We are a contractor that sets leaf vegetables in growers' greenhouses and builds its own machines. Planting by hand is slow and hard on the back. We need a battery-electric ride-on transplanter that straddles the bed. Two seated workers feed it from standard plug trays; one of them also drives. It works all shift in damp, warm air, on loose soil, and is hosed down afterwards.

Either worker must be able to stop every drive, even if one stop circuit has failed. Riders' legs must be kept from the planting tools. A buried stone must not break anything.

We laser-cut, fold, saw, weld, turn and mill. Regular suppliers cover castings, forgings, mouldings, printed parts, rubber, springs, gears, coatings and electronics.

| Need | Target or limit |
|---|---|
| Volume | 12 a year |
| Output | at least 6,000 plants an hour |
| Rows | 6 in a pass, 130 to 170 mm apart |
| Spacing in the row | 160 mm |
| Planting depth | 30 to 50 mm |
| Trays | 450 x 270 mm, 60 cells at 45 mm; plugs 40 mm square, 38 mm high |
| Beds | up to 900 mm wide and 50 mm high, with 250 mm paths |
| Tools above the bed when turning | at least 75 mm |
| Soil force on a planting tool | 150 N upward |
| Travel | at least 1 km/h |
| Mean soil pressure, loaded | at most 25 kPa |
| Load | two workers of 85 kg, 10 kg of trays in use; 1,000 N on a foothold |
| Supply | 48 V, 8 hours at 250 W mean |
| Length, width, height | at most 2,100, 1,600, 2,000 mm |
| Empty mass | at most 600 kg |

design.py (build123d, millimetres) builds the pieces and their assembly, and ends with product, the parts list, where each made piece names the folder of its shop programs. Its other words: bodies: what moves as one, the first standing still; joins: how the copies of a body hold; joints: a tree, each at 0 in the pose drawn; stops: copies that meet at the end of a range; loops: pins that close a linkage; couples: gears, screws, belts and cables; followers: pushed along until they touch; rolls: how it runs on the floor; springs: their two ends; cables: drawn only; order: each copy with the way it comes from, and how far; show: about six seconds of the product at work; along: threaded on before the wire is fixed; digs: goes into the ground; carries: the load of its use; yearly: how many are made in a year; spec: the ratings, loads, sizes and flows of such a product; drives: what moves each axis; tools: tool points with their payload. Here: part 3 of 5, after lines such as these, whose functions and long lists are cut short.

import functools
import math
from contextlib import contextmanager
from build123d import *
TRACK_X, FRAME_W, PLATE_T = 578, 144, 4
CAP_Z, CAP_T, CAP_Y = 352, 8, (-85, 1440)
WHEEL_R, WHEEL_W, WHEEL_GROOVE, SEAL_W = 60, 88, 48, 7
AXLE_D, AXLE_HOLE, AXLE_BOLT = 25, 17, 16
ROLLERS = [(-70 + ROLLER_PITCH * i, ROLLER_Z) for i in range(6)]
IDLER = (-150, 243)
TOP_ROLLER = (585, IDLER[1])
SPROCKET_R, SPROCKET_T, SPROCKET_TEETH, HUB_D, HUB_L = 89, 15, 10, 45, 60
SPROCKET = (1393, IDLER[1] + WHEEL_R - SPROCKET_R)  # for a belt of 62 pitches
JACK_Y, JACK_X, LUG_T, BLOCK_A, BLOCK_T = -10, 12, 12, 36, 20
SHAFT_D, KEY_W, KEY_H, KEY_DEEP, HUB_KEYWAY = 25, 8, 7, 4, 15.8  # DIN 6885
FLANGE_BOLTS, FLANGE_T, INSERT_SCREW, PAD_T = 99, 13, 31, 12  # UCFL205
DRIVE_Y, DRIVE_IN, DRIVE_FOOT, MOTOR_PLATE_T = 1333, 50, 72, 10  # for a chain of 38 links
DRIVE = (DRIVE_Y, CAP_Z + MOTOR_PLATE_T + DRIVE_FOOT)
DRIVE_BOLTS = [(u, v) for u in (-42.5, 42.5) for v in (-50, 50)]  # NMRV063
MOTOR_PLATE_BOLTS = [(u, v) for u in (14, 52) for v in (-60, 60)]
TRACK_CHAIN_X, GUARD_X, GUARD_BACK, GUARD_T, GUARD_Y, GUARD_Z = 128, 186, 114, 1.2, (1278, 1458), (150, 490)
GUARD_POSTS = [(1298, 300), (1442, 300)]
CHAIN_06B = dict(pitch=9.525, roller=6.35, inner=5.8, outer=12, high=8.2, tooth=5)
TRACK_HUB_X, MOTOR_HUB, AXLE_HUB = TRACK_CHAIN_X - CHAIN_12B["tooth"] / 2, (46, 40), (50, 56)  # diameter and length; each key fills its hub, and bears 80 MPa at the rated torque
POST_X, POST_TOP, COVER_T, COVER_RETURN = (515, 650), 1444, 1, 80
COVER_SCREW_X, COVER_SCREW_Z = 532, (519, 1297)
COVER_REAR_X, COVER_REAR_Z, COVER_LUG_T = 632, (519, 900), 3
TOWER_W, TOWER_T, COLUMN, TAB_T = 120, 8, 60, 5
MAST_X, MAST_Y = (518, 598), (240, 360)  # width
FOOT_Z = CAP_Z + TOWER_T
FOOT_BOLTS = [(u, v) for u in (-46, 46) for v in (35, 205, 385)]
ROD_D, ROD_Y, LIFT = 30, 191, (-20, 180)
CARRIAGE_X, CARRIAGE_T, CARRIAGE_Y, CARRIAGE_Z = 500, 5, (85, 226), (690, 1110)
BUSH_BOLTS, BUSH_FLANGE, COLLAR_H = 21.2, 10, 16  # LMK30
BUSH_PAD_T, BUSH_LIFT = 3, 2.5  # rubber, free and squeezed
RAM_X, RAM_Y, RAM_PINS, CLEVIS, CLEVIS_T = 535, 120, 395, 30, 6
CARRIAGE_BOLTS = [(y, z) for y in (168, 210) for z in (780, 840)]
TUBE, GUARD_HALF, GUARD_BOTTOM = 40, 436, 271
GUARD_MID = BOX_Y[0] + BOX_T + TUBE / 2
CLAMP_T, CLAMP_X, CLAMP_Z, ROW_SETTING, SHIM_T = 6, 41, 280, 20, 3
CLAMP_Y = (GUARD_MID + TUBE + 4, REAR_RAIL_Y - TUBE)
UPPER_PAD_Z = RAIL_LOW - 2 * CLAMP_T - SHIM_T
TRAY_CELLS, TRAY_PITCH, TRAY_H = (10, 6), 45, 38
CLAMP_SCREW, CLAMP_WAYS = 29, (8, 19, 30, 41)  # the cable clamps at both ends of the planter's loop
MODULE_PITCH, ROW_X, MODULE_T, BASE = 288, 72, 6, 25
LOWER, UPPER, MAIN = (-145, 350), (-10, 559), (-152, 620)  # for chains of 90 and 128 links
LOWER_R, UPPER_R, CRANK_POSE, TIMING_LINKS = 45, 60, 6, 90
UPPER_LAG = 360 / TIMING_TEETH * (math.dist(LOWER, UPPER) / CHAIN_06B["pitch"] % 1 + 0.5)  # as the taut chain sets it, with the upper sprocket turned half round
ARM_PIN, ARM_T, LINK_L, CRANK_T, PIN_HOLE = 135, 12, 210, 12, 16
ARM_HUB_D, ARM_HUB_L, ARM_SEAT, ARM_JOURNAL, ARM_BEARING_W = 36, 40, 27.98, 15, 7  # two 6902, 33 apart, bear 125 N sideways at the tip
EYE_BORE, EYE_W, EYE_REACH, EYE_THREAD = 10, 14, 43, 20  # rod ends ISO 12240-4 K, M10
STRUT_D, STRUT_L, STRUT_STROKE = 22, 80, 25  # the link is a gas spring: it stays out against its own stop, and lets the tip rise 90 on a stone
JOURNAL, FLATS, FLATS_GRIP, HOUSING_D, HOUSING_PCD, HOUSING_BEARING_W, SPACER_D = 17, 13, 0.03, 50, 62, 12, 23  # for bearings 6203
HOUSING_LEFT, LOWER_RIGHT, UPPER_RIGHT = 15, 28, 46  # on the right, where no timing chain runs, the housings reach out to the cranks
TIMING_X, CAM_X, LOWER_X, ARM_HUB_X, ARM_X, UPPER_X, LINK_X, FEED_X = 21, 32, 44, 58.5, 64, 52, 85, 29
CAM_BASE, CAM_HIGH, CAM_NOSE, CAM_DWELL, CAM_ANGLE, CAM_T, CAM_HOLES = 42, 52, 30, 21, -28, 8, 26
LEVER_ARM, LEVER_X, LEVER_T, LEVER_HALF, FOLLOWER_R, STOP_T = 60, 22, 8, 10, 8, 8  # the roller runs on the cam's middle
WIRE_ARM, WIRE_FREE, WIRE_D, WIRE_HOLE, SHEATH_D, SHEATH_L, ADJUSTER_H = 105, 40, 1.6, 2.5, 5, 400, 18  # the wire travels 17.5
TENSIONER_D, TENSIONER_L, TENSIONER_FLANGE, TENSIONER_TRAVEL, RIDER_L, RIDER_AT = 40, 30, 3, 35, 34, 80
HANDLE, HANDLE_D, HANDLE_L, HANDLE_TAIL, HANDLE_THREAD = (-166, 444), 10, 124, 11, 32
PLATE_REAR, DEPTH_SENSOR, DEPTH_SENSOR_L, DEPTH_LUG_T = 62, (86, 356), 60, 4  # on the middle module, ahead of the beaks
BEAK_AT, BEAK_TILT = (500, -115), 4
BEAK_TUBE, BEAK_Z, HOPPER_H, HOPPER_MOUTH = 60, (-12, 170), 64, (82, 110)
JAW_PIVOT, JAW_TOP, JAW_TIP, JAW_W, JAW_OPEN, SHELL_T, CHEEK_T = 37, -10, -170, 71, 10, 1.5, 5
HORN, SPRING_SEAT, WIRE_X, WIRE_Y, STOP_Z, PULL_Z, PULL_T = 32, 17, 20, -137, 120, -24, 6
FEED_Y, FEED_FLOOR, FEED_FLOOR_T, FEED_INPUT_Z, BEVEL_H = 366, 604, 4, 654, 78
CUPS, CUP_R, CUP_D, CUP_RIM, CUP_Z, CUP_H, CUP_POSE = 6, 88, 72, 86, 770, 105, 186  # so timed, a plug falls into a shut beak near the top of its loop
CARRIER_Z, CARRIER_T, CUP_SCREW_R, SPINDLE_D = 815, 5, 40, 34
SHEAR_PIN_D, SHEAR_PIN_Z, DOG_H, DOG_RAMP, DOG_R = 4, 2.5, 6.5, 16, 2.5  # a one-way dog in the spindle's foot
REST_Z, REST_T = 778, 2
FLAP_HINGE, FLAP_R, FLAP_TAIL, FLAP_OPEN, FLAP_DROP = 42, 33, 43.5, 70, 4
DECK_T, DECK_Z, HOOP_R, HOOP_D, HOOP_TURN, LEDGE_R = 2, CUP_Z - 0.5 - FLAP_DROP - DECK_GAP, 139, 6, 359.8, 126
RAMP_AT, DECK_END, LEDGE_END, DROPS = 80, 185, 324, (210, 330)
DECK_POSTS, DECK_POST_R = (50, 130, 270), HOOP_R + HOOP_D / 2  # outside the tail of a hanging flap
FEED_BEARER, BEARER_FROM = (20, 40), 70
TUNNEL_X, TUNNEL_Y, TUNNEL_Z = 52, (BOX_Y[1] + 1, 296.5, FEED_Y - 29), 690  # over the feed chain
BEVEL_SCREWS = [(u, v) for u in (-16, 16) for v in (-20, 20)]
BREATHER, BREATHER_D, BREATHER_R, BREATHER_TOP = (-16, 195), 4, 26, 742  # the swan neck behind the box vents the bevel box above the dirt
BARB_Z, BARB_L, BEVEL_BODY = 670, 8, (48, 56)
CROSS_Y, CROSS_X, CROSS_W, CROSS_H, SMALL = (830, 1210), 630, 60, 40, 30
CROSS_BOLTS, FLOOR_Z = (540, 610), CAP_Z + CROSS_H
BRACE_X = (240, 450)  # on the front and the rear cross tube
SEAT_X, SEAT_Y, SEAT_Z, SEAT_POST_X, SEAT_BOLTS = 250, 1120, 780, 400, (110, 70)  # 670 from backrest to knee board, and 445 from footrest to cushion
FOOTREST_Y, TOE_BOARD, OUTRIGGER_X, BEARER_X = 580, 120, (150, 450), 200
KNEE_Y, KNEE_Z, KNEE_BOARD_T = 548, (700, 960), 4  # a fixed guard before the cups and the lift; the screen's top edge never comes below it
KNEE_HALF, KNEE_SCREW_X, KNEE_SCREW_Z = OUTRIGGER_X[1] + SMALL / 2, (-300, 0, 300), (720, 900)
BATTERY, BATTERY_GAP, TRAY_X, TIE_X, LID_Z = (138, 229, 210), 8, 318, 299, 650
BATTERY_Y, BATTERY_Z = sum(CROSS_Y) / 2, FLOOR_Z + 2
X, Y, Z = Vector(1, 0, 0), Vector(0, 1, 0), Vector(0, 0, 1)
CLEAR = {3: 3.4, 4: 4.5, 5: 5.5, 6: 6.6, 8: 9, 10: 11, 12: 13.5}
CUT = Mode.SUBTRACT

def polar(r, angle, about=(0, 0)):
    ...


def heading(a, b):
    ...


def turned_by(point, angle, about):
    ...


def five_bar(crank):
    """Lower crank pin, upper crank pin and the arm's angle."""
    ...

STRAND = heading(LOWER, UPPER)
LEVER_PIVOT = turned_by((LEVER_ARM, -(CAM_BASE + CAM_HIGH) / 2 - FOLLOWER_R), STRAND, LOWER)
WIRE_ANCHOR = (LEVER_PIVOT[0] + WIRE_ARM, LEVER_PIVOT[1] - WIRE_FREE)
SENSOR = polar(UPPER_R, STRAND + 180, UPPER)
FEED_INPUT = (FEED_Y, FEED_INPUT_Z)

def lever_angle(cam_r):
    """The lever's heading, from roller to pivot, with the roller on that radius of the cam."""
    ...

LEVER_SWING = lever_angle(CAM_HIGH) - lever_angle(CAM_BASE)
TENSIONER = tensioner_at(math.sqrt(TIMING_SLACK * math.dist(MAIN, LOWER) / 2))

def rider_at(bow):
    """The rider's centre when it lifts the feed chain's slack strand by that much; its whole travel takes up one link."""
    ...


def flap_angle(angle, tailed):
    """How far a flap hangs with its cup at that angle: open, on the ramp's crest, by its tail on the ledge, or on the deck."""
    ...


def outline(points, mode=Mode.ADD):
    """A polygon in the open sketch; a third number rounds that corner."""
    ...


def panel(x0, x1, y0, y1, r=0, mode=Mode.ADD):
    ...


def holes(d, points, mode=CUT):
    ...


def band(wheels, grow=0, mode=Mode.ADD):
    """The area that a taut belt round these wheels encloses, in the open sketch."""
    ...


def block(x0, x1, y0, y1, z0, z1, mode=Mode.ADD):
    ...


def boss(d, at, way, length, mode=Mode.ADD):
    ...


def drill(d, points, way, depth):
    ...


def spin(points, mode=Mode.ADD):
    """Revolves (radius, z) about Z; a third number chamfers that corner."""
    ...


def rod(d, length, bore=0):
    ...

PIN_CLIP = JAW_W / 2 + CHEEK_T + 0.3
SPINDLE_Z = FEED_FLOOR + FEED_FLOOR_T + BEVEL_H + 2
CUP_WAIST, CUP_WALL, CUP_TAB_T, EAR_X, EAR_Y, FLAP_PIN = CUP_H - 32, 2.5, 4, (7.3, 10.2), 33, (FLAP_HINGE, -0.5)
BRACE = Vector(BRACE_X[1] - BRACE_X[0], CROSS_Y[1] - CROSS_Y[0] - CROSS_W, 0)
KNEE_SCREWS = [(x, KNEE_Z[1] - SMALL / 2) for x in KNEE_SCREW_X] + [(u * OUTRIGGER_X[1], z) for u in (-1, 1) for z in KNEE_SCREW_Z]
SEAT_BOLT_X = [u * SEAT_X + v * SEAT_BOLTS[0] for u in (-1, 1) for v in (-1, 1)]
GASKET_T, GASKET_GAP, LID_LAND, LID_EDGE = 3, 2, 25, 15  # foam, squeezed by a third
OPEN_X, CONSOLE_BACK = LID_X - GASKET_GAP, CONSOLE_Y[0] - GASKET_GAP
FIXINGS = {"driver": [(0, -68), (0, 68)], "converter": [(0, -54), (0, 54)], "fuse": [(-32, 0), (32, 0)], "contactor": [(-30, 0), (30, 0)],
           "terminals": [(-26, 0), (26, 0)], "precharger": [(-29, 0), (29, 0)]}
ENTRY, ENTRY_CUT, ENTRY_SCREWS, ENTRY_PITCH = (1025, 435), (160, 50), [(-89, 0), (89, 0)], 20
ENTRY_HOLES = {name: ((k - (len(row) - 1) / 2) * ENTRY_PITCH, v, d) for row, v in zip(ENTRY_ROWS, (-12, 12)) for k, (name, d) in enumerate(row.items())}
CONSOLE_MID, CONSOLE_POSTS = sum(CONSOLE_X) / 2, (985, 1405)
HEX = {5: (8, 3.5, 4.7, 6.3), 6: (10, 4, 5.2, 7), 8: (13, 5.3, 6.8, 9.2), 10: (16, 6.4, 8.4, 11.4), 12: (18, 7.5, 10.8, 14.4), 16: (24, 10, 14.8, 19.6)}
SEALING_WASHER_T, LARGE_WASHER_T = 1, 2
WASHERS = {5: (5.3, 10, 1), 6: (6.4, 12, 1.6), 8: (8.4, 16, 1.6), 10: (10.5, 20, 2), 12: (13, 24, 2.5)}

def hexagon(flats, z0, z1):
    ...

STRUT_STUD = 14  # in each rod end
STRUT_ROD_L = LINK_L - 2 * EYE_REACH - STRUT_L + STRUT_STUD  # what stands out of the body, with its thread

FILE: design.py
def make_gas_spring():
    """Its shoulder lies on z = 0, against the upper rod end."""
    with BuildPart() as part:
        spin([(0, -STRUT_STUD), (5, -STRUT_STUD, 0.6), (5, 0), (STRUT_D / 2, 0, 2), (STRUT_D / 2, STRUT_L, 2), (5.03, STRUT_L), (5.03, 20), (0, 20)])
    return part.part


def make_gas_spring_rod():
    """Its threaded end lies on z = 0; it points down, so that its seal stays oiled."""
    with BuildPart() as part:
        spin([(0, 0), (5, 0, 0.6), (5, STRUT_ROD_L + 30), (0, STRUT_ROD_L + 30)])
    return part.part


def make_cable_adjuster():
    with BuildPart() as part:
        hexagon(11, 0, 4)
        boss(8, (0, 0, -12), Z, 22)
        hexagon(9, 10, ADJUSTER_H)
        drill(SHEATH_D + 0.4, [(0, 0, -12)], Z, ADJUSTER_H + 12)
    return part.part


def make_ball_bushing():
    """Its flange lies on z = 0."""
    with BuildPart() as part:
        with BuildSketch():
            RectangleRounded(58, 58, 6)
            holes(CLEAR[6], [(u, v) for u in (-BUSH_BOLTS, BUSH_BOLTS) for v in (-BUSH_BOLTS, BUSH_BOLTS)])
        extrude(amount=BUSH_FLANGE)
        boss(45, (0, 0, 0), -Z, 54)
        drill(ROD_D + 0.06, [(0, 0, -54)], Z, 64)
    return part.part


def make_stop_collar():  # its slit and clamp screw aren't drawn
    return rod(45, COLLAR_H, ROD_D)


def make_lift_actuator():
    """Its eye lies at the origin, the motor on +x."""
    with BuildPart() as part:
        boss(26, (0, -10, 0), Y, 20)
        block(-13, 13, -10, 10, 0, 18)
        with BuildSketch(Plane.XY.offset(18)):
            band([((0, 0), 20), ((45, 0), 24)])
        extrude(amount=40)
        boss(38, (0, 0, 58), Z, RAM_PINS + LIFT[0] - 25 - 58)
        boss(44, (45, 0, 58), Z, 110)
        drill(20.2, [(0, 0, 60)], Z, RAM_PINS)
        drill(10.1, [(0, -10, 0)], Y, 20)
    return part.part


def make_lift_actuator_rod():
    with BuildPart() as part:
        boss(20, (0, 0, 12), -Z, RAM_PINS + LIFT[0] - 50)
        drill(10.1, [(0, -10, 0)], Y, 20)
    return part.part


KNUCKLE = 2.5


def hinge_leaf(knuckles, pin):
    """Along X about the origin; the leaf runs toward +y, under the pin."""
    with BuildPart() as part:
        block(-25, 25, 2 * KNUCKLE, 20, -KNUCKLE, 1.2 - KNUCKLE)
        for x0, x1 in knuckles:
            block(x0, x1, 0, 2 * KNUCKLE, -KNUCKLE, 1.2 - KNUCKLE)
            boss(2 * KNUCKLE, (x0, 0, 0), X, x1 - x0)
        boss(2.4 if pin else 2.5, (-25, 0, 0), X, 50, Mode.ADD if pin else CUT)
    return part.part


def make_hinge_fixed_leaf():
    return hinge_leaf([(-25, -12.7), (12.7, 25)], True)


def make_hinge_door_leaf():
    return hinge_leaf([(-12.5, 12.5)], False)


LATCH_PIN = (-7, 512)


def make_latch_base():
    """About the latch's pin; the box's face lies behind it."""
    face = -LATCH_PIN[0]
    with BuildPart() as part:
        block(-10, 10, face - 1.5, face, -4, 24)
        block(-6, 6, 0, face, -3, 3)
        boss(6, (-6, 0, 0), X, 12)
        boss(3, (-11, 0, 0), X, 22)
    return part.part


def make_latch_lever():
    with BuildPart() as part:
        with BuildSketch(Plane.XZ.offset(3.5)):
            outline([(-11, -5, 4), (11, -5, 4), (11, 58, 6), (-11, 58, 6)])
            panel(-6.5, 6.5, 41, 52, 0, CUT)
        extrude(amount=1.5)
        for s in (-1, 1):
            block(s * 9.5, s * 11, -3.5, 3.5, -3.5, 34)
        drill(3.1, [(-11, 0, 0)], X, 22)
    return part.part


def make_latch_keeper():
    face = -LATCH_PIN[0]
    with BuildPart() as part:
        block(-9, 9, face - 1.5, face, 38, 60)
        block(-6, 6, -5, face, 46, 52)
        boss(4, (-6, -6.6, 49), X, 12)
    return part.part


def make_plug_tray():
    w, d = (n * TRAY_PITCH for n in TRAY_CELLS)
    with BuildPart() as cell:
        with BuildSketch():
            Rectangle(24, 24)
        with BuildSketch(Plane.XY.offset(TRAY_H - 0.8)):
            Rectangle(41, 41)
        loft()
    with BuildPart() as room:
        with BuildSketch(Plane.XY.offset(0.8)):
            Rectangle(22.6, 22.6)
        with BuildSketch(Plane.XY.offset(TRAY_H)):
            Rectangle(39.6, 39.6)
        loft()
    with BuildPart() as part:
        block(-w / 2, w / 2, -d / 2, d / 2, TRAY_H - 0.8, TRAY_H)
        with GridLocations(TRAY_PITCH, TRAY_PITCH, *TRAY_CELLS):
            add(cell.part)
            add(room.part, mode=CUT)
    return part.part


def make_seat():
    with BuildPart() as part:
        with BuildSketch(Plane.YZ):
            outline([(-190, 0, 12), (175, 0, 40), (205, 130, 20), (152, 140, 20), (122, 52, 45), (-60, 58, 200), (-195, 70, 30)])
        extrude(amount=210, both=True)
        fillet(part.faces().filter_by(Axis.X).edges(), 10)
        drill(8, [(u * SEAT_BOLTS[0], v * SEAT_BOLTS[1], 0) for u in (-1, 1) for v in (-1, 1)], Z, 18)
    return part.part


POLE_Y, POLE_H, POLE_FUSE_H = 85, 14, 20

def make_battery():
    with BuildPart() as part:
        with BuildSketch():
            RectangleRounded(*BATTERY[:2], 5)
        extrude(amount=BATTERY[2])
        chamfer(part.edges().group_by(Axis.Z)[0], 2)
        for s in (-1, 1):
            block(-9, 9, s * POLE_Y - 9, s * POLE_Y + 9, BATTERY[2], BATTERY[2] + POLE_H)
            drill(6, [(0, s * POLE_Y, BATTERY[2] + POLE_H)], -Z, 12)
    return part.part


def flanged_unit(kind, w, h, depth):
    """A box on a 3 mm foot with two screw holes."""
    (u, v) = FIXINGS[kind][1]
    with BuildPart() as part:
        block(-max(w / 2, u + 6), max(w / 2, u + 6), -max(h / 2, v + 6), max(h / 2, v + 6), 0, 3)
        block(-w / 2, w / 2, -h / 2, h / 2, 3, depth)
        drill(CLEAR[4], [(*p, 0) for p in FIXINGS[kind]], Z, 3)
    return part.part


def make_motor_driver():
    return flanged_unit("driver", 48, 120, 95)


def make_converter():
    return flanged_unit("converter", 56, 92, 36)


def make_fuse_holder():
    return flanged_unit("fuse", 50, 56, 30)


def make_contactor():
    return flanged_unit("contactor", 46, 60, 62)


def make_terminal_block():
    return flanged_unit("terminals", 40, 20, 18)


def make_precharger():
    return flanged_unit("precharger", 46, 30, 28)


def make_terminal_fuse():
    with BuildPart() as part:
        block(-11, 11, -11, 11, 0, POLE_FUSE_H)
        drill(CLEAR[6], [(0, 0, 0)], Z, POLE_FUSE_H)
    return part.part


def make_lid_spacer():
    return rod(10, GASKET_GAP, 5.3)


def make_sealing_washer(d):
    return rod({5: 10, 8: 14}[d], SEALING_WASHER_T, d + 0.7)


def make_cable_clamp():
    """Its foot lies on z = 0, with the screw at the origin; the cables run along Y."""
    with BuildPart() as part:
        block(-CLAMP_SCREW, 8, -8, 8, 0, 4)
        block(-CLAMP_SCREW - 8, 8 - CLAMP_SCREW, -8, 8, 0, CLAMP_WAYS[-1] + 8)
        drill(9.4, [(-CLAMP_SCREW, -8, z) for z in CLAMP_WAYS], Y, 16)
        drill(CLEAR[5], [(0, 0, 0)], Z, 4)
    return part.part


def make_cable_entry():
    with BuildPart() as part:
        with BuildSketch():
            RectangleRounded(ENTRY_CUT[0] + 34, ENTRY_CUT[1] + 14, 6)
            holes(CLEAR[5], ENTRY_SCREWS)
            for u, v, d in ENTRY_HOLES.values():
                holes(d + 0.4, [(u, v)])
        extrude(amount=5)
    return part.part


PANEL_SEAL_T, PANEL_SEAL_FREE = 1.2, 1.5  # squeezed by a fifth


def panel_device(head, bore=0, behind=42):
    """For a 22.5 hole: its head stands on its seal, its thread and contacts lie behind z = 0."""
    with BuildPart() as part:
        spin([(bore / 2, -behind), (10, -behind), (10, -12), (11, -12), (11, PANEL_SEAL_T), *((r, z + PANEL_SEAL_T, *edge) for r, z, *edge in head)])
    return part.part


def make_panel_seal():
    with BuildPart() as part:
        spin([(11, 0), (14, 0), (14, PANEL_SEAL_FREE), (11, PANEL_SEAL_FREE)])
    return part.part


def make_stop_button():
    return panel_device([(15, 0), (15, 10), (9, 10), (9, 16), (20, 18), (20, 27, 4), (0, 29)])


def make_key_switch():
    return panel_device([(15, 0), (15, 9, 1), (8, 9), (8, 16), (0, 16)])


def make_battery_gauge():
    return panel_device([(20, 0), (20, 7, 2), (0, 7)])


def make_selector_switch():
    return panel_device([(15, 0), (15, 9, 1), (10, 9), (7, 24, 1), (0, 24)])


def make_setting_knob():
    return panel_device([(15, 0), (15, 4), (12, 4), (11, 22, 1), (0, 22)])


def make_joystick():
    return panel_device([(18, 0), (18, 8), (6, 28), (5, 55), (12, 60), (12, 78, 5), (0, 78)])


def make_isolator():
    return panel_device([(26, 0), (26, 8, 2), (16, 8), (14, 32, 3), (0, 32)])


def make_charging_socket():
    return panel_device([(17, 0), (17, 16, 2), (0, 16)])


def make_cable_gland():
    return panel_device([(14, 0), (14, 5), (12, 5), (12, 22, 4), (3.7, 22)], 7.4, 13)


def make_panel_nut():
    with BuildPart() as part:
        hexagon(27, 0, 5)
        drill(22, [(0, 0, 0)], Z, 5)
    return part.part


SENSOR_TIP = UPPER_X - 2 - MODULE_T / 2


def make_index_sensor():
    with BuildPart() as part:
        boss(12, (0, 0, -16), Z, SENSOR_TIP + 16)
    return part.part


def make_depth_sensor():
    return rod(12, DEPTH_SENSOR_L)


def make_sensor_nut():
    with BuildPart() as part:
        hexagon(17, 0, 4)
        drill(12, [(0, 0, 0)], Z, 4)
    return part.part


# ---------------------------------------------------------------- where each copy goes, in the order of assembly
# Screws in tapped metal and plain nuts are set with medium thread-locker, which isn't listed among the joins

places, standard = {}, {}
bodies, joins, joints, stops, loops, couples, followers, springs, drives, cables, order = {"chassis": []}, [], [], [], [], [], [], [], [], [], []
open_steps, open_body = [order], ["chassis"]
NORMS = {"Bolt": "ISO4017", "Cap screw": "ISO4762", "Button screw": "ISO7380", "Set screw": "ISO4026", "Tapping screw": "TAPPING",
         "Threaded rod": "ROD", "Nut": "ISO4032", "Lock nut": "ISO7040", "Washer": "ISO7089"}


def facing(point, way, x_dir=None):
    """A place with the piece's z along way."""
    return Plane(point, x_dir=x_dir or (Y if abs(Vector(way).X) > 0.9 else X), z_dir=way).location


def axial(x, point, side=1, angle=0):
    """A place in a side view: the piece's z along x or against it, its x at that angle from +y."""
    return facing((x, *point), side * X, Vector(0, *polar(1, angle)))


def lying(x, y, z, side=1, t=0):
    """A flat piece of thickness t on z; on the left it is turned over."""
    return Pos(x, y, z) if side > 0 else Pos(x, y, z + t) * Rot(0, 180, 0)


def spot(place, *point):
    return (place * Pos(*point)).position


def way_of(place, *way):
    return spot(place, *way) - place.position


@contextmanager
def body(name):
    open_body.append(name)
    yield name
    open_body.pop()


def copy(piece, place, on=None):
    places.setdefault(piece, []).append(place)
    name = f"{piece}-{len(places[piece])}"
    bodies.setdefault(on or open_body[-1], []).append(name)
    return name


def put(names, way=None, travel=60, **how):
    open_steps[-1].append({"put": list(names), **({"from": Vector(way), "travel": travel} if way is not None else {}), **how})


def join(kind, names, *others):
    joins.extend([name, other, kind] for name in ([names] if isinstance(names, str) else names) for other in others)


def fit(piece, where, way=None, travel=60, on=None, weld=(), **how):
    """One copy, or several in one step."""
    names = [copy(piece, place, on) for place in (where if isinstance(where, list) else [where])]
    put(names, way, travel, **how)
    join("weld", names, *([weld] if isinstance(weld, str) else weld))
    return names if isinstance(where, list) else names[0]


@contextmanager
def group(name, way=None, travel=60, **how):
    """What is built aside, and then put in as one."""
    open_steps.append([])
    yield
    steps = open_steps.pop()
    open_steps[-1].append({"group": name, "steps": steps})
    put(["@" + name], way, travel, **how)


def stocked(kind, d, length=0):
    size = f"{'M' * (kind != 'Tapping screw')}{d}" + (f"x{length}" if length else "")
    standard[f"{kind} {size}"] = {"bought": f"{NORMS[kind]} {size}"}
    return f"{kind} {size}"


def fasten(kind, d, length, points, way, on=None, then=()):
    """Screws, nuts or washers that bear at these points and come from way; then: their moves out of a narrow place."""
    piece, where, travel = stocked(kind, d, length), [facing(p, way) for p in points], (length or 20) + 5
    return fit(piece, where, on=on, path=[way * travel, *then]) if then else fit(piece, where, way, travel, on)


def washered(d, points, way, on=None, sealing=False):
    """Lays washers on these points, and gives the points on top of them."""
    if sealing:
        fit(f"Sealing washer M{d}", [facing(p, way) for p in points], way, 10, on)
    else:
        fasten("Washer", d, 0, points, way, on)
    return [Vector(p) + way * (SEALING_WASHER_T if sealing else WASHERS[d][2]) for p in points]


def bolted(d, length, points, way, grip, nut="Lock nut"):
    names = fasten("Bolt", d, length, points, way)
    fasten(nut, d, 0, [Vector(p) - way * grip for p in points], -way)
    return names


def bearing(size, place, way, inner_on, outer_on, seat, shaft=None, travel=40):
    for ring in ("Inner", "Outer"):
        standard[f"{ring} ring {size}"] = {"bought": f"BEARING {size}"}
    inner, outer = copy(f"Inner ring {size}", place, inner_on), copy(f"Outer ring {size}", place, outer_on)
    put([inner, outer], way, travel)
    join("press", outer, seat)
    if shaft:
        join("press", inner, shaft)
    return inner


def key(length, place, z, way, on, travel=20):
    standard[f"Key 8x7x{length}"] = {"bought": f"DIN 6885 A 8x7x{length} parallel key", "material": "steel C45", "finish": "steel"}
    return fit(f"Key 8x7x{length}", place * Pos(SHAFT_D / 2 - KEY_DEEP, 0, z), way, travel, on)


def e_clip(d, place, on):
    standard[f"E clip {d}"] = {"bought": f"DIN6799 {d}"}
    return fit(f"E clip {d}", place, way_of(place, -1, 0, 0), 2 * d, on)


def hub_screw(place, length, radius, on):
    return fasten("Set screw", 6, 10, [spot(place, 0, radius + 10, length - 6)], way_of(place, 0, 1, 0), on)


def flange_bearing(place, on):
    put([copy("Flange housing", place), copy("Flange insert", place, on)], way_of(place, 0, 0, 1), 100)
    fasten("Set screw", 6, 6, [spot(place, 0, SHAFT_D / 2 + 6, INSERT_SCREW)], way_of(place, 0, 1, 0), on)
    return washered(12, [spot(place, u * FLANGE_BOLTS / 2, 0, FLANGE_T) for u in (-1, 1)], way_of(place, 0, 0, 1))


def sleeved(piece, tube, points, way=Z):
    fit(piece, [facing(p, way) for p in points], way, 45, weld=tube)


def hinge(name, on, at, axis=X, **more):
    joints.append({"name": name, "type": "hinge", "on": on, "moves": name, "at": at, "axis": axis, **more})
    return name


def slide(name, on, at, axis, travel, **more):
    joints.append({"name": name, "type": "slide", "on": on, "moves": name, "at": at, "axis": axis, "range": travel, **more})


def chained(follows, drive, driven, driver, chain):
    couples.append({"follows": follows, "drive": drive, "between": [driven, driver], "belt": chain})


def cable(d, finish, *through):
    cables.append({"d": d, "finish": finish, "through": [list(p) for p in through]})


def run(d, corners, on="chassis"):
    """A cable's points along straights, with a bend of three and a half diameters at each corner."""
    corners = [Vector(p) for p in corners]
    ways = [(b - a).normalized() for a, b in zip(corners, corners[1:])]
    points = [(on, corners[0], ways[0])]
    for p, before, after in zip(corners[1:], ways, ways[1:]):
        back = 3.5 * d * math.tan(math.radians(before.get_angle(after)) / 2)
        points += [(on, p - back * before, before), (on, p + back * after, after)]
    return points + [(on, corners[-1], ways[-1])]


def track_unit(s, hand):
    x0, half, seat, out = s * TRACK_X, FRAME_W / 2, WHEEL_W / 2 - SEAL_W, s * X
    drive = hinge(f"{hand} track", "chassis", (x0, *SPROCKET))
    axle = axial(x0, SPROCKET, -s)
    with group(f"{hand} running gear"):
        belt = fit("Track belt", axial(x0, (0, 0)))
        with group(f"{hand} sprocket", path=[(0, -60, 0), (s * 150, 0, 0)]), body(drive):
            hub = fit("Sprocket hub", axle * Pos(0, 0, -HUB_L / 2))
            sprocket = fit("Track sprocket", axle * Pos(0, 0, -SPROCKET_T / 2), out, weld=hub)
        for k, centre in enumerate([IDLER, *ROLLERS, TOP_ROLLER]):
            name = hinge(f"{hand} wheel {k + 1}", "chassis", (x0, *centre))
            inward = {IDLER: (0, 50, -24), ROLLERS[0]: (0, 95, 30), ROLLERS[-1]: (0, -30, 40), TOP_ROLLER: (0, 0, -30)}.get(centre, (0, 0, 30))
            with group(name, path=[inward, (s * 150, 0, 0)]):
                wheel = fit("Track wheel", axial(x0, centre), on=name)
                first = bearing(6005, axial(x0 + seat, centre, -1), X, "chassis", name, wheel)
                sleeve_copy = fit("Axle sleeve", axial(x0, centre), -X, 130)
                join("press", first, sleeve_copy)
                bearing(6005, axial(x0 - seat, centre), -X, "chassis", name, wheel, sleeve_copy)
                for u in (-1, 1):
                    join("press", fit("Wheel seal", axial(x0 + u * seat, centre, u), u * X, 40, name), wheel)
            chained(name, drive, wheel, sprocket, belt)
    with group(f"{hand} track frame", Z, 340):
        cap = fit("Track cap", lying(x0, 0, CAP_Z - CAP_T, s, CAP_T))
        for u in (-1, 1):
            plate = fit("Track plate", axial(x0 + u * (half - PLATE_T / 2) - PLATE_T / 2, (0, 0)), -Z, weld=cap)
            fit("Jack lug", facing((x0 + u * half, JACK_Y + LUG_T * (u < 0), IDLER[1]), u * Y, u * X), u * X, weld=plate)
            fit("Bearing pad", axial(x0 + u * half, SPROCKET, u), u * X, weld=plate)
            if u != s:
                fit("Guard post", [axial(x0 + u * half, p, u) for p in GUARD_POSTS], u * X, weld=plate)
    bolted(AXLE_BOLT, 170, [(x0 - s * half, *c) for c in (*ROLLERS, TOP_ROLLER)], -out, FRAME_W, nut="Nut")
    for u in (-1, 1):
        fit("Idler block", axial(x0 + u * half, IDLER, u), u * X)
    bolted(AXLE_BOLT, 200, [(x0 - s * (half + BLOCK_T), *IDLER)], -out, FRAME_W + 2 * BLOCK_T, nut="Nut")
    for u in (-1, 1):
        x = x0 + u * (half + JACK_X)
        fit(stocked("Nut", 12), facing((x, JACK_Y, IDLER[1]), -Y, Z), u * X, 30)
        fasten("Bolt", 12, 150, [(x, IDLER[0] + BLOCK_A / 2 + 150, IDLER[1])], Y)
    with group(f"{hand} sprocket shaft", -out, 280), body(drive):
        fit("Sprocket shaft", axle)
        key(AXLE_HUB[1], axle, 0, Y, drive)
    for u in (-1, 1):
        fit("Hub spacer", axial(x0 + u * HUB_L / 2, SPROCKET, u), u * X, 130, drive)
        fasten("Bolt", 12, 30, flange_bearing(axial(x0 + u * (half + PAD_T), SPROCKET, u), drive), u * X)

    fit("Motor plate", Pos(x0, DRIVE_Y, CAP_Z) * Rot(0, 0, 90 - 90 * s), Z)
    fasten("Bolt", 8, 20, washered(8, [(x0 + s * u, DRIVE_Y + v, CAP_Z + MOTOR_PLATE_T) for u, v in MOTOR_PLATE_BOLTS], Z), Z)
    xm = x0 - s * DRIVE_IN
    motor, output = hinge(f"{hand} gearmotor", "chassis", (xm, *DRIVE)), axial(xm, DRIVE, -s)
    gearmotor = [copy("Track gearmotor", Pos(xm, *DRIVE)), copy("Track gearmotor output", output, motor)]
    put(gearmotor, Z)
    for u in (-1, 1):
        fasten("Bolt", 8, 16, [(xm + x, DRIVE_Y + y, CAP_Z + MOTOR_PLATE_T + 8) for x, y in DRIVE_BOLTS if u * y > 0], Z, then=[u * 120 * Y])
    fit("Guard back", axial(x0 - s * (GUARD_BACK - GUARD_T / 2) - GUARD_T / 2, (0, 0)), -out)
    sprockets = []
    for piece, (_, length), on, centre in (("Motor sprocket", MOTOR_HUB, motor, DRIVE), ("Axle sprocket", AXLE_HUB, drive, SPROCKET)):
        place = axial(x0 - s * TRACK_HUB_X, centre, -s)
        key(length, place, length / 2, Y, on)
        sprockets.append(fit(piece, place, -out, 80, on))
        hub_screw(place, length, SHAFT_D / 2, on)
    chained(motor, drive, *sprockets, fit("Track chain", axial(x0 - s * TRACK_CHAIN_X, (0, 0)), in_place="threaded"))
    drives.append({"joint": drive, "by": gearmotor, "rated": 140, "peak": 250, "speed": 190, "brake": True})
    fit("Chain guard" if s > 0 else "Left chain guard", Pos(x0 - s * GUARD_X, 0, 0), -out, 90)
    fasten("Bolt", 6, 10, [(x0 - s * GUARD_X, *p) for p in GUARD_POSTS], -out)
    return belt


def rear_frame():
    y0, y1 = CROSS_Y
    with group("rear frame", Z):
        front = fit("Cross tube", facing((-CROSS_X, y0, CAP_Z + CROSS_H / 2), X))
        bearers = fit("Battery bearer", [facing((u * BEARER_X, y0 + CROSS_W / 2, FLOOR_Z - SMALL / 2), Y) for u in (-1, 1)], Y, weld=front)
        rear = fit("Cross tube", facing((-CROSS_X, y1, CAP_Z + CROSS_H / 2), X), Y, weld=bearers)
        for u in (-1, 1):
            fit("Frame brace", facing((u * BRACE_X[0], y0 + CROSS_W / 2, FLOOR_Z - SMALL / 2), (u * BRACE.X, BRACE.Y, 0), (u * BRACE.Y, -BRACE.X, 0)), Z, weld=[front, rear])
        arms = fit("Footrest arm", [facing((u * x, y0 - CROSS_W / 2, FLOOR_Z - SMALL / 2), -Y) for u in (-1, 1) for x in OUTRIGGER_X], -Y, weld=front)
        fit("Footrest", Pos(0, 0, FLOOR_Z), Z, weld=arms)
        fit("Battery tray", Pos(0, BATTERY_Y, FLOOR_Z), Z, weld=bearers)
        posts, level, knee = [], SEAT_Z - SMALL / 2, KNEE_Y + SMALL / 2
        for y, tube in zip(CROSS_Y, (front, rear)):
            sleeved("Cross sleeve", tube, [(s * x, y, CAP_Z) for s in (-1, 1) for x in CROSS_BOLTS])
            posts.append(fit("Seat post", [Pos(u * SEAT_POST_X, y, FLOOR_Z) for u in (-1, 1)], Z, weld=tube))
        rails = [fit("Seat rail", facing((u * SEAT_POST_X, y0 - SMALL / 2, level), Y), Z, weld=pair) for u, *pair in zip((-1, 1), *posts)]
        for y in (SEAT_Y - SEAT_BOLTS[1], SEAT_Y + SEAT_BOLTS[1]):
            runner = fit("Seat runner", facing((SMALL / 2 - SEAT_POST_X, y, level), X), Z, weld=rails)
            sleeved("Tube sleeve", runner, [(x, y, SEAT_Z - SMALL) for x in SEAT_BOLT_X])
        uprights = [fit("Knee post", facing((u * OUTRIGGER_X[1], knee, FLOOR_Z), Z, -u * X), Z, weld=arm) for u, arm in zip((-1, 1), arms[1::2])]
        fit("Knee rail", facing((-KNEE_HALF, knee, KNEE_Z[1] - SMALL / 2), X, -Z), Z, weld=uprights)
        for u, rail in zip((-1, 1), rails):
            join("press", fit("Seat rail plug", facing((u * SEAT_POST_X, y0 - SMALL / 2, level), -Y), -Y, 20), rail)
        fit("Knee board", facing((0, KNEE_Y + SMALL + KNEE_BOARD_T, 0), -Y), Y)
        fasten("Tapping screw", 4.8, 13, washered(5, [(x, KNEE_Y + SMALL + KNEE_BOARD_T, z) for x, z in KNEE_SCREWS], Y), Y)


def rear_frame_bolts(s):
    fasten("Bolt", 10, 50, washered(10, [(s * x, y, FLOOR_Z) for x in CROSS_BOLTS for y in CROSS_Y], Z), Z)


def tower(s, hand):
    x0, out, ram = s * TRACK_X, s * X, s * RAM_X
    foot_pin = FOOT_Z + CLEVIS
    with group(f"{hand} tower", Z):
        foot = fit("Tower foot", Pos(x0, 0, CAP_Z))
        fit("Clevis lug", [facing((ram, RAM_Y + u * 10.5, FOOT_Z), u * Y, Z) for u in (-1, 1)], Z, weld=foot)
        column = fit("Tower column", Pos(x0, COVER_T + TAB_T + COLUMN / 2, FOOT_Z), Z, weld=foot)
        mast = fit("Tower mast", Pos(s * sum(MAST_X) / 2, sum(MAST_Y) / 2, FOOT_Z), Z, weld=foot)
        fit("Tower top", lying(x0, 0, POST_TOP - TOWER_T, s, TOWER_T), Z, weld=[column, mast])
        fit("Cover tab", [facing((s * COVER_SCREW_X, COVER_T, z), Y, out) for z in COVER_SCREW_Z], -Y, weld=column)
        fit("Cover lug", [facing((s * COVER_REAR_X, MAST_Y[1], z), Y, out) for z in COVER_REAR_Z], Y, weld=mast)
        if s < 0:
            back = fit("Console back", facing((0, CONSOLE_BACK, 0), -Y), Y, weld=mast)
            fit("Console post", [facing((CONSOLE_MID, CONSOLE_BACK, z), Y) for z in CONSOLE_POSTS], Y, weld=back)
    for u in (-1, 1):
        fasten("Bolt", 8, 16, [(x0 + x, y, FOOT_Z) for x, y in FOOT_BOLTS if u * x > 0], Z, then=[u * 80 * X])
    (z0, z1), proud = CARRIAGE_Z, BUSH_LIFT + BUSH_FLANGE
    with group(f"{hand} carriage", -out, 160), body("planter"):
        carriage = fit("Lift carriage", lying(0, 0, 0, s, z0 + z1))
        fit("Clevis lug", [facing((s * (CARRIAGE_X + CARRIAGE_T), RAM_Y + u * 10.5, foot_pin + RAM_PINS), u * Y, out) for u in (-1, 1)], out, weld=carriage)
        fit("Lift gusset" if s > 0 else "Left lift gusset", Pos(0, 0, 0), -out)
        bolted(10, 25, [(s * (CARRIAGE_X - CARRIAGE_T), *p) for p in CARRIAGE_BOLTS], -out, 2 * CARRIAGE_T)
        bushings = []
        for z, way in ((z0, -Z), (z1, Z)):
            fit("Bushing pad", facing((x0, ROD_Y, z), way), way)
            bushings.append(fit("Ball bushing", facing(Vector(x0, ROD_Y, z) + way * BUSH_LIFT, way), way))
            points = [Vector(x0 + u, ROD_Y + v, z) + way * proud for u in (-BUSH_BOLTS, BUSH_BOLTS) for v in (-BUSH_BOLTS, BUSH_BOLTS)]
            fasten("Cap screw", 6, 30, points, way)
            fasten("Lock nut", 6, 0, [p - way * (proud + CARRIAGE_T) for p in points], -way, then=[-40 * way, 140 * out])
    levels = (z0 - proud + LIFT[0] - COLLAR_H, z1 + proud + LIFT[1], POST_TOP - TOWER_T - COLLAR_H)  # two end the lift; the third is pushed up to the tower's top, and keeps the rod down
    collars = fit("Stop collar", [Pos(x0, ROD_Y, z) for z in levels], out, 100)
    join("clamp", collars, fit("Guide rod", Pos(x0, ROD_Y, CAP_Z), Z, POST_TOP - CAP_Z))
    stops.extend({"joint": "lift", "at": end, "between": pair} for end, *pair in zip(LIFT, bushings, collars))
    actuator = [copy("Lift actuator", facing((ram, RAM_Y, foot_pin), Z, out)), copy("Lift actuator rod", Pos(ram, RAM_Y, foot_pin + RAM_PINS), "planter")]
    put(actuator, out, 140)
    for z, on in ((foot_pin, "chassis"), (foot_pin + RAM_PINS, "planter")):
        fasten("Bolt", 10, 50, [(ram, RAM_Y - 10.5 - CLEVIS_T, z)], -Y, on, [-120 * Y])
        fasten("Lock nut", 10, 0, [(ram, RAM_Y + 10.5 + CLEVIS_T, z)], Y, on, [140 * out])
    drives.append({"joint": "lift", "by": actuator, "rated": 1500, "peak": 2000, "speed": 15, "brake": True})  # the two run in step; "brake" is their self-locking screw


def jaw(name, place, front):
    """place: the beak's, turned so that this jaw lies on -y."""
    shell = fit("Jaw shell", place * Pos(0, 0, JAW_TIP), on=name)
    sides = [(place * axial(u * (JAW_W + CHEEK_T) / 2 - CHEEK_T / 2, (-JAW_PIVOT, 0)), way_of(place, u, 0, 0)) for u in (-1, 1)]
    cheeks = [fit("Finger cheek" if front else "Fork cheek", *side, on=name, weld=shell) for side in sides]
    if front:
        fit("Pull bar", place * Pos(0, WIRE_Y, PULL_Z), way_of(place, 0, -1, 0), on=name, weld=cheeks)
    for side, cheek_copy in zip(sides, cheeks):
        join("press", fit("Jaw bush", *side, 20, name), cheek_copy)
    return cheeks


def end_screw(point, way, on):
    fit("Shaft washer", facing(point, way), way, on=on)
    fasten("Bolt", 6, 16, [Vector(point) + LARGE_WASHER_T * way], way, on)


def slot_washer(point, way):
    fit("Slot washer", facing(point, way), way)
    return [Vector(point) + LARGE_WASHER_T * way]


def sprung_link(row, x, pin, high, arm, upper, out):
    """A gas spring between two rod ends, from the upper crank's pin down to the arm."""
    link, down = hinge(f"{row} link", upper, (x, *high)), Vector(0, *polar(1, heading(high, pin)))
    top, foot = Vector(x, *high) + EYE_REACH * down, Vector(x, *pin) - EYE_REACH * down
    loops.append({"between": [link, arm], "at": (x, *pin), "axis": X})
    with group(link, out), body(link):
        put([copy("Gas spring", facing(top, down)), copy("Gas spring rod", facing(foot + STRUT_STUD * down, -down))])
        fasten("Nut", 10, 0, [foot - HEX[10][2] * down], down)
        for point, other, on, way in ((high, pin, upper, -down), (pin, high, arm, down)):
            eye = axial(x, point, 1, heading(point, other))
            put([copy("Rod end", eye), copy("Rod end ball", eye, on)], way, 25)


def planting_row(module, x0, s, row, lower, upper, crank_pin_copy, stop):
    """One side of a module: arm, beak, link and the cam lever's cable; stop is the place of the lever's adjuster."""
    out, (low, high, angle) = s * X, five_bar(CRANK_POSE + 90 + 90 * s)
    opening = JAW_OPEN * (s < 0)
    pin, face = polar(ARM_PIN, angle, low), lambda x, point: (x0 + s * x, *point)
    arm = hinge(f"{row} arm", lower, face(ARM_HUB_X + ARM_HUB_L / 2, low))
    beak = Pos(x0 + s * ROW_X, *turned_by(BEAK_AT, angle, low)) * Rot(angle + BEAK_TILT, 0, 0)
    up, back = way_of(beak, 0, 0, 1), way_of(beak, 0, 1, 0)
    with group(arm, out, 150), body(arm):
        tube = fit("Beak tube", beak * Pos(0, 0, BEAK_Z[0]))
        for u in (-1, 1):
            fit("Jaw sleeve", beak * axial(0.3 - JAW_W / 2, (u * JAW_PIVOT, 0)), u * back, weld=tube)
        first = fit("Hopper half", beak * Pos(0, 0, BEAK_Z[1]), up, weld=tube)
        fit("Hopper half", beak * Pos(0, 0, BEAK_Z[1]) * Rot(0, 0, 180), back, weld=[tube, first])
        bar = fit("Planting arm", axial(x0 + s * (ARM_X + ARM_T / 2) - ARM_T / 2, low, 1, angle), -back, weld=tube)
        hub = fit("Arm hub", axial(x0 + s * ARM_HUB_X, low, s), out, weld=bar)
        fit("Beak stop", beak * facing((0, WIRE_Y, STOP_Z), Z, out), out, weld=bar)
        bearing(6902, axial(x0 + s * ARM_HUB_X, low, s), -out, lower, arm, hub, crank_pin_copy)
        fit("Arm spacer", axial(x0 + s * (ARM_HUB_X + ARM_BEARING_W), low, s), out, on=lower)
        bearing(6902, axial(x0 + s * (ARM_HUB_X + ARM_HUB_L), low, -s), out, lower, arm, hub, crank_pin_copy)
        fit("Cable adjuster", beak * Pos(s * WIRE_X, WIRE_Y, STOP_Z + STOP_T), up, 14)
        swung, cheeks = [], []
        for k, turn in enumerate((0, 180)):
            still = beak * Rot(0, 0, turn)
            swung.append(still * Pos(0, -JAW_PIVOT, 0) * Rot(-opening, 0, 0) * Pos(0, JAW_PIVOT, 0))
            name = hinge(f"{row} {('front', 'rear')[k]} jaw", arm, spot(still, 0, -JAW_PIVOT, 0), way_of(still, -1, 0, 0), range=[-opening, JAW_OPEN - opening])
            with group(name, way_of(swung[k], 0, -1, 0), 90):
                cheeks.append(jaw(name, swung[k], k == 0))
            seat = beak * axial(0, ((2 * k - 1) * JAW_PIVOT, 0), 1, 180 * k)
            fit("Jaw pin", seat, out, 90)
            for z in (PIN_CLIP + 0.05, -PIN_CLIP - 0.75):
                e_clip(6, seat * Pos(0, 0, z), arm)
        couples.append({"follows": f"{row} front jaw", "drive": f"{row} lever", "ratio": JAW_OPEN / LEVER_SWING, "cable": True})
        couples.append({"follows": f"{row} rear jaw", "drive": f"{row} front jaw", "ratio": 1, "between": [cheeks[1][0], cheeks[0][1]]})
        for u in (-1, 1):
            ends = [spot(place, v * u * (JAW_W + CHEEK_T) / 2, SPRING_SEAT - JAW_PIVOT, HORN) for place, v in zip(swung, (1, -1))]
            spring = fit("Pressed jaw spring" if opening else "Jaw spring", facing(ends[0], back), u * X, 30)
            springs.append({"copy": spring, "from": [f"{row} front jaw", ends[0]], "to": [f"{row} rear jaw", ends[1]]})
    end_screw(face(ARM_HUB_X + ARM_HUB_L, low), out, lower)
    washered(10, [face(ARM_X + ARM_T, pin)], out, arm)
    sprung_link(row, x0 + s * LINK_X, pin, high, arm, upper, out)
    end_screw(face(LINK_X + EYE_W / 2, high), out, upper)
    fit("Shoulder screw", facing(face(LINK_X + EYE_W / 2, pin), out), out, 45, arm)
    fasten("Nut", 8, 0, washered(8, [face(ARM_X, pin)], -out, arm), -out, arm)

    # A 1.6 mm wire of 7 x 19 strands in a lined 5 mm sheath. The wire is fast to the module and the lever lifts the sheath, so that both of its ends point up.
    # It stands free in one arch, which rolls with the beak on a radius of 55 or more.
    rise, ends = way_of(stop, 0, 0, 1), (spot(stop, 0, 0, ADJUSTER_H), spot(beak, s * WIRE_X, WIRE_Y, STOP_Z + STOP_T + ADJUSTER_H))
    span = ends[1] - ends[0]
    leg = (SHEATH_L - math.pi / 2 * math.hypot(span.X, span.Y) + span.Z) / 2
    left, right = ends[0] + max(leg, 1) * rise, ends[1] + (leg + min(leg, 0) - span.Z) * up
    sheath = [(f"{row} lever", spot(stop, 0, 0, -12), rise), (f"{row} lever", ends[0], rise), (f"{row} lever", left, rise),
              (arm, right, -up), (arm, ends[1], -up), (arm, spot(beak, s * WIRE_X, WIRE_Y, STOP_Z - 4), -up)]
    anchor = Vector(stop.position.X, *WIRE_ANCHOR)
    cable(SHEATH_D, "grey plastic", *sheath)
    cable(WIRE_D, "steel", (module, anchor - STOP_T * Z, Z), (module, anchor, Z), *sheath, (f"{row} front jaw", spot(swung[0], s * WIRE_X, WIRE_Y, PULL_Z), -up))


def carousel(module, x0, name):
    hub = Pos(x0, FEED_Y, 0)
    wheel = hinge(f"{name} carousel", module, (x0, FEED_Y, CARRIER_Z), Z)
    feed = hinge(f"{name} feed", module, (x0, *FEED_INPUT))
    top = hub * Pos(0, 0, SPINDLE_Z)
    with group(f"{name} bevel box", Y, 200):
        gearbox = [copy("Bevel box", hub * Pos(0, 0, FEED_FLOOR + FEED_FLOOR_T)), copy("Bevel box input", axial(x0, FEED_INPUT), feed), copy("Bevel box output", top, wheel)]
        put(gearbox)
        join("press", fit("Shear pin", top * facing((0, -SPINDLE_D / 2, SHEAR_PIN_Z), Y), -Y, 30, wheel), gearbox[2])
        sprocket = fit("Feed sprocket", axial(x0 + FEED_X, FEED_INPUT), X, on=feed)
        hub_screw(axial(x0 + FEED_X, FEED_INPUT), 19, 5, feed)
    fasten("Cap screw", 5, 12, [(x0 + u, FEED_Y + v, FEED_FLOOR) for u, v in BEVEL_SCREWS], -Z)
    x, y, neck = x0 + BREATHER[0], BREATHER[1], BREATHER_TOP - BREATHER_R
    join("press", fit("Breather grommet", Pos(x, y, TUNNEL_Z + GUARD_T), Z, 20), f"Chain tunnel-{len(places['Chain tunnel'])}")
    cable(BREATHER_D, "grey plastic", *run(BREATHER_D, [(x, FEED_Y - BEVEL_BODY[1] / 2 - BARB_L, BARB_Z), (x, y, BARB_Z), (x, y, neck)], module),
          (module, (x + BREATHER_R, y, BREATHER_TOP), X), (module, (x + 2 * BREATHER_R, y, neck), -Z))
    couples.append({"follows": wheel, "drive": feed, "ratio": 2 / CUPS, "between": [gearbox[2], gearbox[1]], "unit": True})
    with group(wheel, Z, 160), body(wheel):
        spindle = fit("Feed spindle", top)
        fit("Cup rest", hub * Pos(0, 0, REST_Z) * Rot(0, 0, CUP_POSE), Z, weld=spindle)
        fit("Cup carrier", hub * Pos(0, 0, CARRIER_Z) * Rot(0, 0, CUP_POSE), Z, weld=spindle)
        for k in range(CUPS):
            angle, tailed = (CUP_POSE + 360 / CUPS * k) % 360, k % 2
            hanging = flap_angle(angle, tailed)
            cup = hub * Rot(0, 0, angle) * Pos(CUP_R, 0, CUP_Z)
            pin, outward = cup * Pos(0, *FLAP_PIN), way_of(cup, 1, 0, 0)
            lid = hinge(f"{name} flap {k + 1}", wheel, pin.position, outward, range=[-hanging, FLAP_OPEN - hanging])
            with group(lid, path=[(0, 0, 3), 120 * outward]):
                cup_copy = fit("Feed cup", cup)
                flap_copy = fit("Tailed flap" if tailed else "Plain flap", pin * Rot(hanging, 0, 0), -Z, on=lid)
                join("press", fit("Flap pin", pin * axial(-10, (0, 0)), outward, 30), cup_copy)
            fasten("Cap screw", 5, 10, washered(5, [spot(cup, CUP_SCREW_R - CUP_R, 0, CARRIER_Z + CARRIER_T + CUP_TAB_T - CUP_Z)], Z), Z)
            followers.append({"joint": lid, "between": [flap_copy, f"Flap deck-{len(places['Flap deck'])}"], "toward": 1})
    join("rests", spindle, gearbox[2])
    return feed, sprocket

def module_frame(x0, name):
    hub, floor = Pos(x0, FEED_Y, 0), FEED_FLOOR + FEED_FLOOR_T
    plate = fit("Module plate", axial(x0 - MODULE_T / 2, (0, 0)))
    base = fit("Module base", facing((x0, GUARD_MID + TUBE / 2 + 2.5, CLAMP_Z + CLAMP_T + BASE / 2), Y), -Z, weld=plate)
    pad = fit("Clamp pad", Pos(x0, CLAMP_Y[0], CLAMP_Z), -Z, weld=base)
    fit("Clamp pad", Pos(x0, CLAMP_Y[1], UPPER_PAD_Z), Z, weld=plate)
    if not x0:
        fit("Sensor lug", facing((x0, PLATE_REAR, DEPTH_SENSOR[1]), Z, Y), Y, weld=plate)
    fit("Lever axle", axial(x0, LEVER_PIVOT), X, weld=plate)
    fit("Wire anchor", [facing((x0 + s * MODULE_T / 2, *WIRE_ANCHOR), -Z, s * X) for s in (-1, 1)], -Z, weld=plate)
    bearer = fit("Feed bearer", facing((x0, BEARER_FROM, FEED_FLOOR - FEED_BEARER[1] / 2), Y), Y, 90, weld=plate)
    table = fit("Feed floor", hub * Pos(0, 0, FEED_FLOOR), Z, weld=bearer)
    fit("Drop chute", [hub * Pos(*polar(CUP_R, a), floor) for a in DROPS], Z, weld=table)
    posts = fit("Deck post", [hub * Pos(*polar(DECK_POST_R, a), floor) for a in DECK_POSTS], Z, weld=table)
    tunnel = fit("Chain tunnel", Pos(x0, 0, 0), Z, 160, weld=table)
    join("weld", tunnel, posts[-1])
    hoop = fit("Feed hoop", hub * Pos(0, 0, DECK_Z - DECK_T - HOOP_D / 2) * Rot(0, 0, DECK_POSTS[0]), Z, weld=posts)
    fit("Flap deck", hub * Pos(0, 0, DECK_Z) * Rot(0, 0, RAMP_AT), Z, weld=hoop)
    with group(f"{name} handle", X):
        handle = fit("Module handle", axial(x0 - MODULE_T / 2 - HANDLE_TAIL, HANDLE))
        fit("Handle knob", axial(x0 + MODULE_T / 2 + HANDLE_L, HANDLE, -1), X, weld=handle)
        fasten("Nut", 10, 0, [(x0 + MODULE_T / 2 + HEX[10][2], *HANDLE)], -X)
    fasten("Nut", 10, 0, [(x0 - MODULE_T / 2, *HANDLE)], -X)
    return pad


def planting_module(side, name):
    x0, module = side * MODULE_PITCH, f"{name} row setting" if side else "planter"
    lower, upper = hinge(f"{name} lower crank", module, (x0, *LOWER)), hinge(f"{name} upper crank", module, (x0, *UPPER))
    tooth, sprockets, shafts = CHAIN_06B["tooth"], [], {}
    with group(f"{name} module", Y, 750), body(module):
        pad = module_frame(x0, name)
        for crank_name, centre, right, angle, piece in ((lower, LOWER, LOWER_RIGHT, CRANK_POSE, "Lower"), (upper, UPPER, UPPER_RIGHT, CRANK_POSE - UPPER_LAG, "Upper")):
            with group(crank_name, X, 90):
                housing = fit(f"{piece} housing", axial(x0, centre))
                first = bearing(6203, axial(x0 - HOUSING_LEFT, centre), -X, crank_name, module, housing)
                shaft = shafts[crank_name] = fit(f"{piece} crankshaft", axial(x0, centre, 1, angle), X, 120, crank_name)
                join("press", first, shaft)
                bearing(6203, axial(x0 + right, centre, -1), X, crank_name, module, housing, shaft, 70)
            fasten("Cap screw", 5, 12, [(x0 + MODULE_T / 2 + 6, *polar(HOUSING_PCD / 2, 90 + 120 * n, centre)) for n in range(3)], X)
            with body(crank_name):
                fit("Short spacer", axial(x0 - TIMING_X, centre), -X)
                sprockets.append(fit("Timing sprocket", axial(x0 - TIMING_X - tooth, centre, 1, angle + 180 * (centre == UPPER)), -X))
                join("press", sprockets[-1], shaft)
                fit("Short spacer" if centre == LOWER else "Crank spacer", axial(x0 - TIMING_X - tooth, centre, -1), -X)
                fit("Cam spacer" if centre == LOWER else "Short spacer", axial(x0 + right, centre), X)
        fit("Tensioner sleeve", axial(x0 - MODULE_T / 2, TENSIONER, -1), -X)
        roll = hinge(f"{name} tensioner", module, (x0 - TIMING_X, *TENSIONER))
        sprockets.append(fit("Chain tensioner", axial(x0 - MODULE_T / 2 - TENSIONER_FLANGE - 0.3, TENSIONER, -1), -X, on=roll))
        fasten("Bolt", 8, 55, slot_washer((x0 - MODULE_T / 2 - TENSIONER_L, *TENSIONER), -X), -X)
        fasten("Lock nut", 8, 0, slot_washer((x0 + MODULE_T / 2, *TENSIONER), X), X)
        rider, = slot_washer((x0 + MODULE_T / 2, *rider_at(0)), X)
        fit("Chain rider", facing(rider, X), X)
        fasten("Bolt", 8, 55, washered(8, [rider + RIDER_L * X], X), X)
        fasten("Nut", 8, 0, slot_washer((x0 - MODULE_T / 2, *rider_at(0)), -X), -X)
        if not side:
            lug = Vector(x0, *DEPTH_SENSOR)
            fit("Index sensor", axial(x0 + MODULE_T / 2, SENSOR), X, 80)
            fit("Depth sensor", Pos(lug - DEPTH_SENSOR_L / 2 * Z), -Z)
            for s in (-1, 1):
                fit("Sensor nut", axial(x0 + s * MODULE_T / 2, SENSOR, s), s * X)
                fit("Sensor nut", facing(lug + DEPTH_LUG_T * (s > 0) * Z, s * Z), path=[s * 35 * Z, -100 * X])
        for s in (-1, 1):
            row, turn, out = f"row {2 * side + 3 + (s > 0)}", 90 + 90 * s, s * X
            flat = lambda x, t, point, angle: axial(x0 + s * (x + t / 2) - t / 2, point, 1, angle)
            swing, angle = LEVER_SWING * (s < 0), lever_angle(CAM_HIGH if s < 0 else CAM_BASE)
            lever = hinge(f"{row} lever", module, (x0 + s * (LEVER_X + LEVER_T / 2), *LEVER_PIVOT), range=[-swing, LEVER_SWING - swing])
            tip = Pos(x0 + s * (LEVER_X + LEVER_T / 2), *LEVER_PIVOT) * Rot(angle - STRAND, 0, 0) * facing((0, WIRE_ARM, LEVER_HALF), Z, Y)
            stop = tip * Pos(0, 0, STOP_T)
            with group(lever, out), body(lever):
                bar, stud = fit("Cam lever", flat(LEVER_X, LEVER_T, LEVER_PIVOT, angle)), polar(-LEVER_ARM, angle, LEVER_PIVOT)
                fit("Sheath stop", tip, Z, weld=bar)
                fit("Cable adjuster", stop, way_of(stop, 0, 0, 1), 20)
                join("press", fit("Lever bush", flat(LEVER_X, LEVER_T, LEVER_PIVOT, angle), out, 20), bar)
                roller = fit("Cam follower", axial(x0 + s * (LEVER_X + LEVER_T), stud, s), out, 20)
                fasten("Nut", 6, 0, washered(6, [(x0 + s * LEVER_X, *stud)], -out), -out)
            e_clip(8, axial(x0 + s * (LEVER_X + LEVER_T + 0.25), LEVER_PIVOT, s, 150), module)
            cam = fit("Jaw cam", flat(CAM_X, CAM_T, LOWER, CRANK_POSE + turn), out, on=lower)
            fit("Cam spacer", axial(x0 + s * (CAM_X + CAM_T), LOWER, s), out, on=lower)
            followers.append({"joint": lever, "between": [roller, cam], "toward": -1})
            pins = []
            for crank_name, centre, x, throw, angle, piece in ((lower, LOWER, LOWER_X, LOWER_R, CRANK_POSE, "Lower"), (upper, UPPER, UPPER_X, UPPER_R, CRANK_POSE - UPPER_LAG, "Upper")):
                with group(f"{row} {piece.lower()} crank", out), body(crank_name):
                    web = fit(f"{piece} crank", flat(x, CRANK_T, centre, angle + turn))
                    pins.append(fit(f"{piece} crank pin", axial(x0 + s * (x + CRANK_T), polar(throw, angle + turn, centre), s), out, weld=web))
                join("press", web, shafts[crank_name])
                end_screw((x0 + s * (x + CRANK_T), *centre), out, crank_name)
            planting_row(module, x0, s, row, lower, upper, pins[0], stop)
        feed, feed_sprocket = carousel(module, x0, name)
    with body(module):
        bolts = bolted(6, 65, [(x0 + u * CLAMP_X, CLAMP_Y[0], CLAMP_Z + CLAMP_T) for u in (-1, 1)], Z, 2 * CLAMP_T)
        fit("Clamp shim", Pos(x0, CLAMP_Y[1], UPPER_PAD_Z + CLAMP_T), path=[-40 * Y, 120 * Z])
        bolted(6, 25, [(x0 + u * CLAMP_X, CLAMP_Y[1], UPPER_PAD_Z) for u in (-1, 1)], -Z, 2 * CLAMP_T + SHIM_T)
    if side:
        slide(module, "planter", (x0, CLAMP_Y[0], CLAMP_Z), side * X, [0, ROW_SETTING], holds_by=[pad, "Lower clamp rail-1"])
        stops.extend({"joint": module, "at": end, "between": [bolts[0], "Lower clamp rail-1"]} for end in (0, ROW_SETTING))
    return x0, module, list(zip((lower, upper, roll), sprockets)), (feed, feed_sprocket)
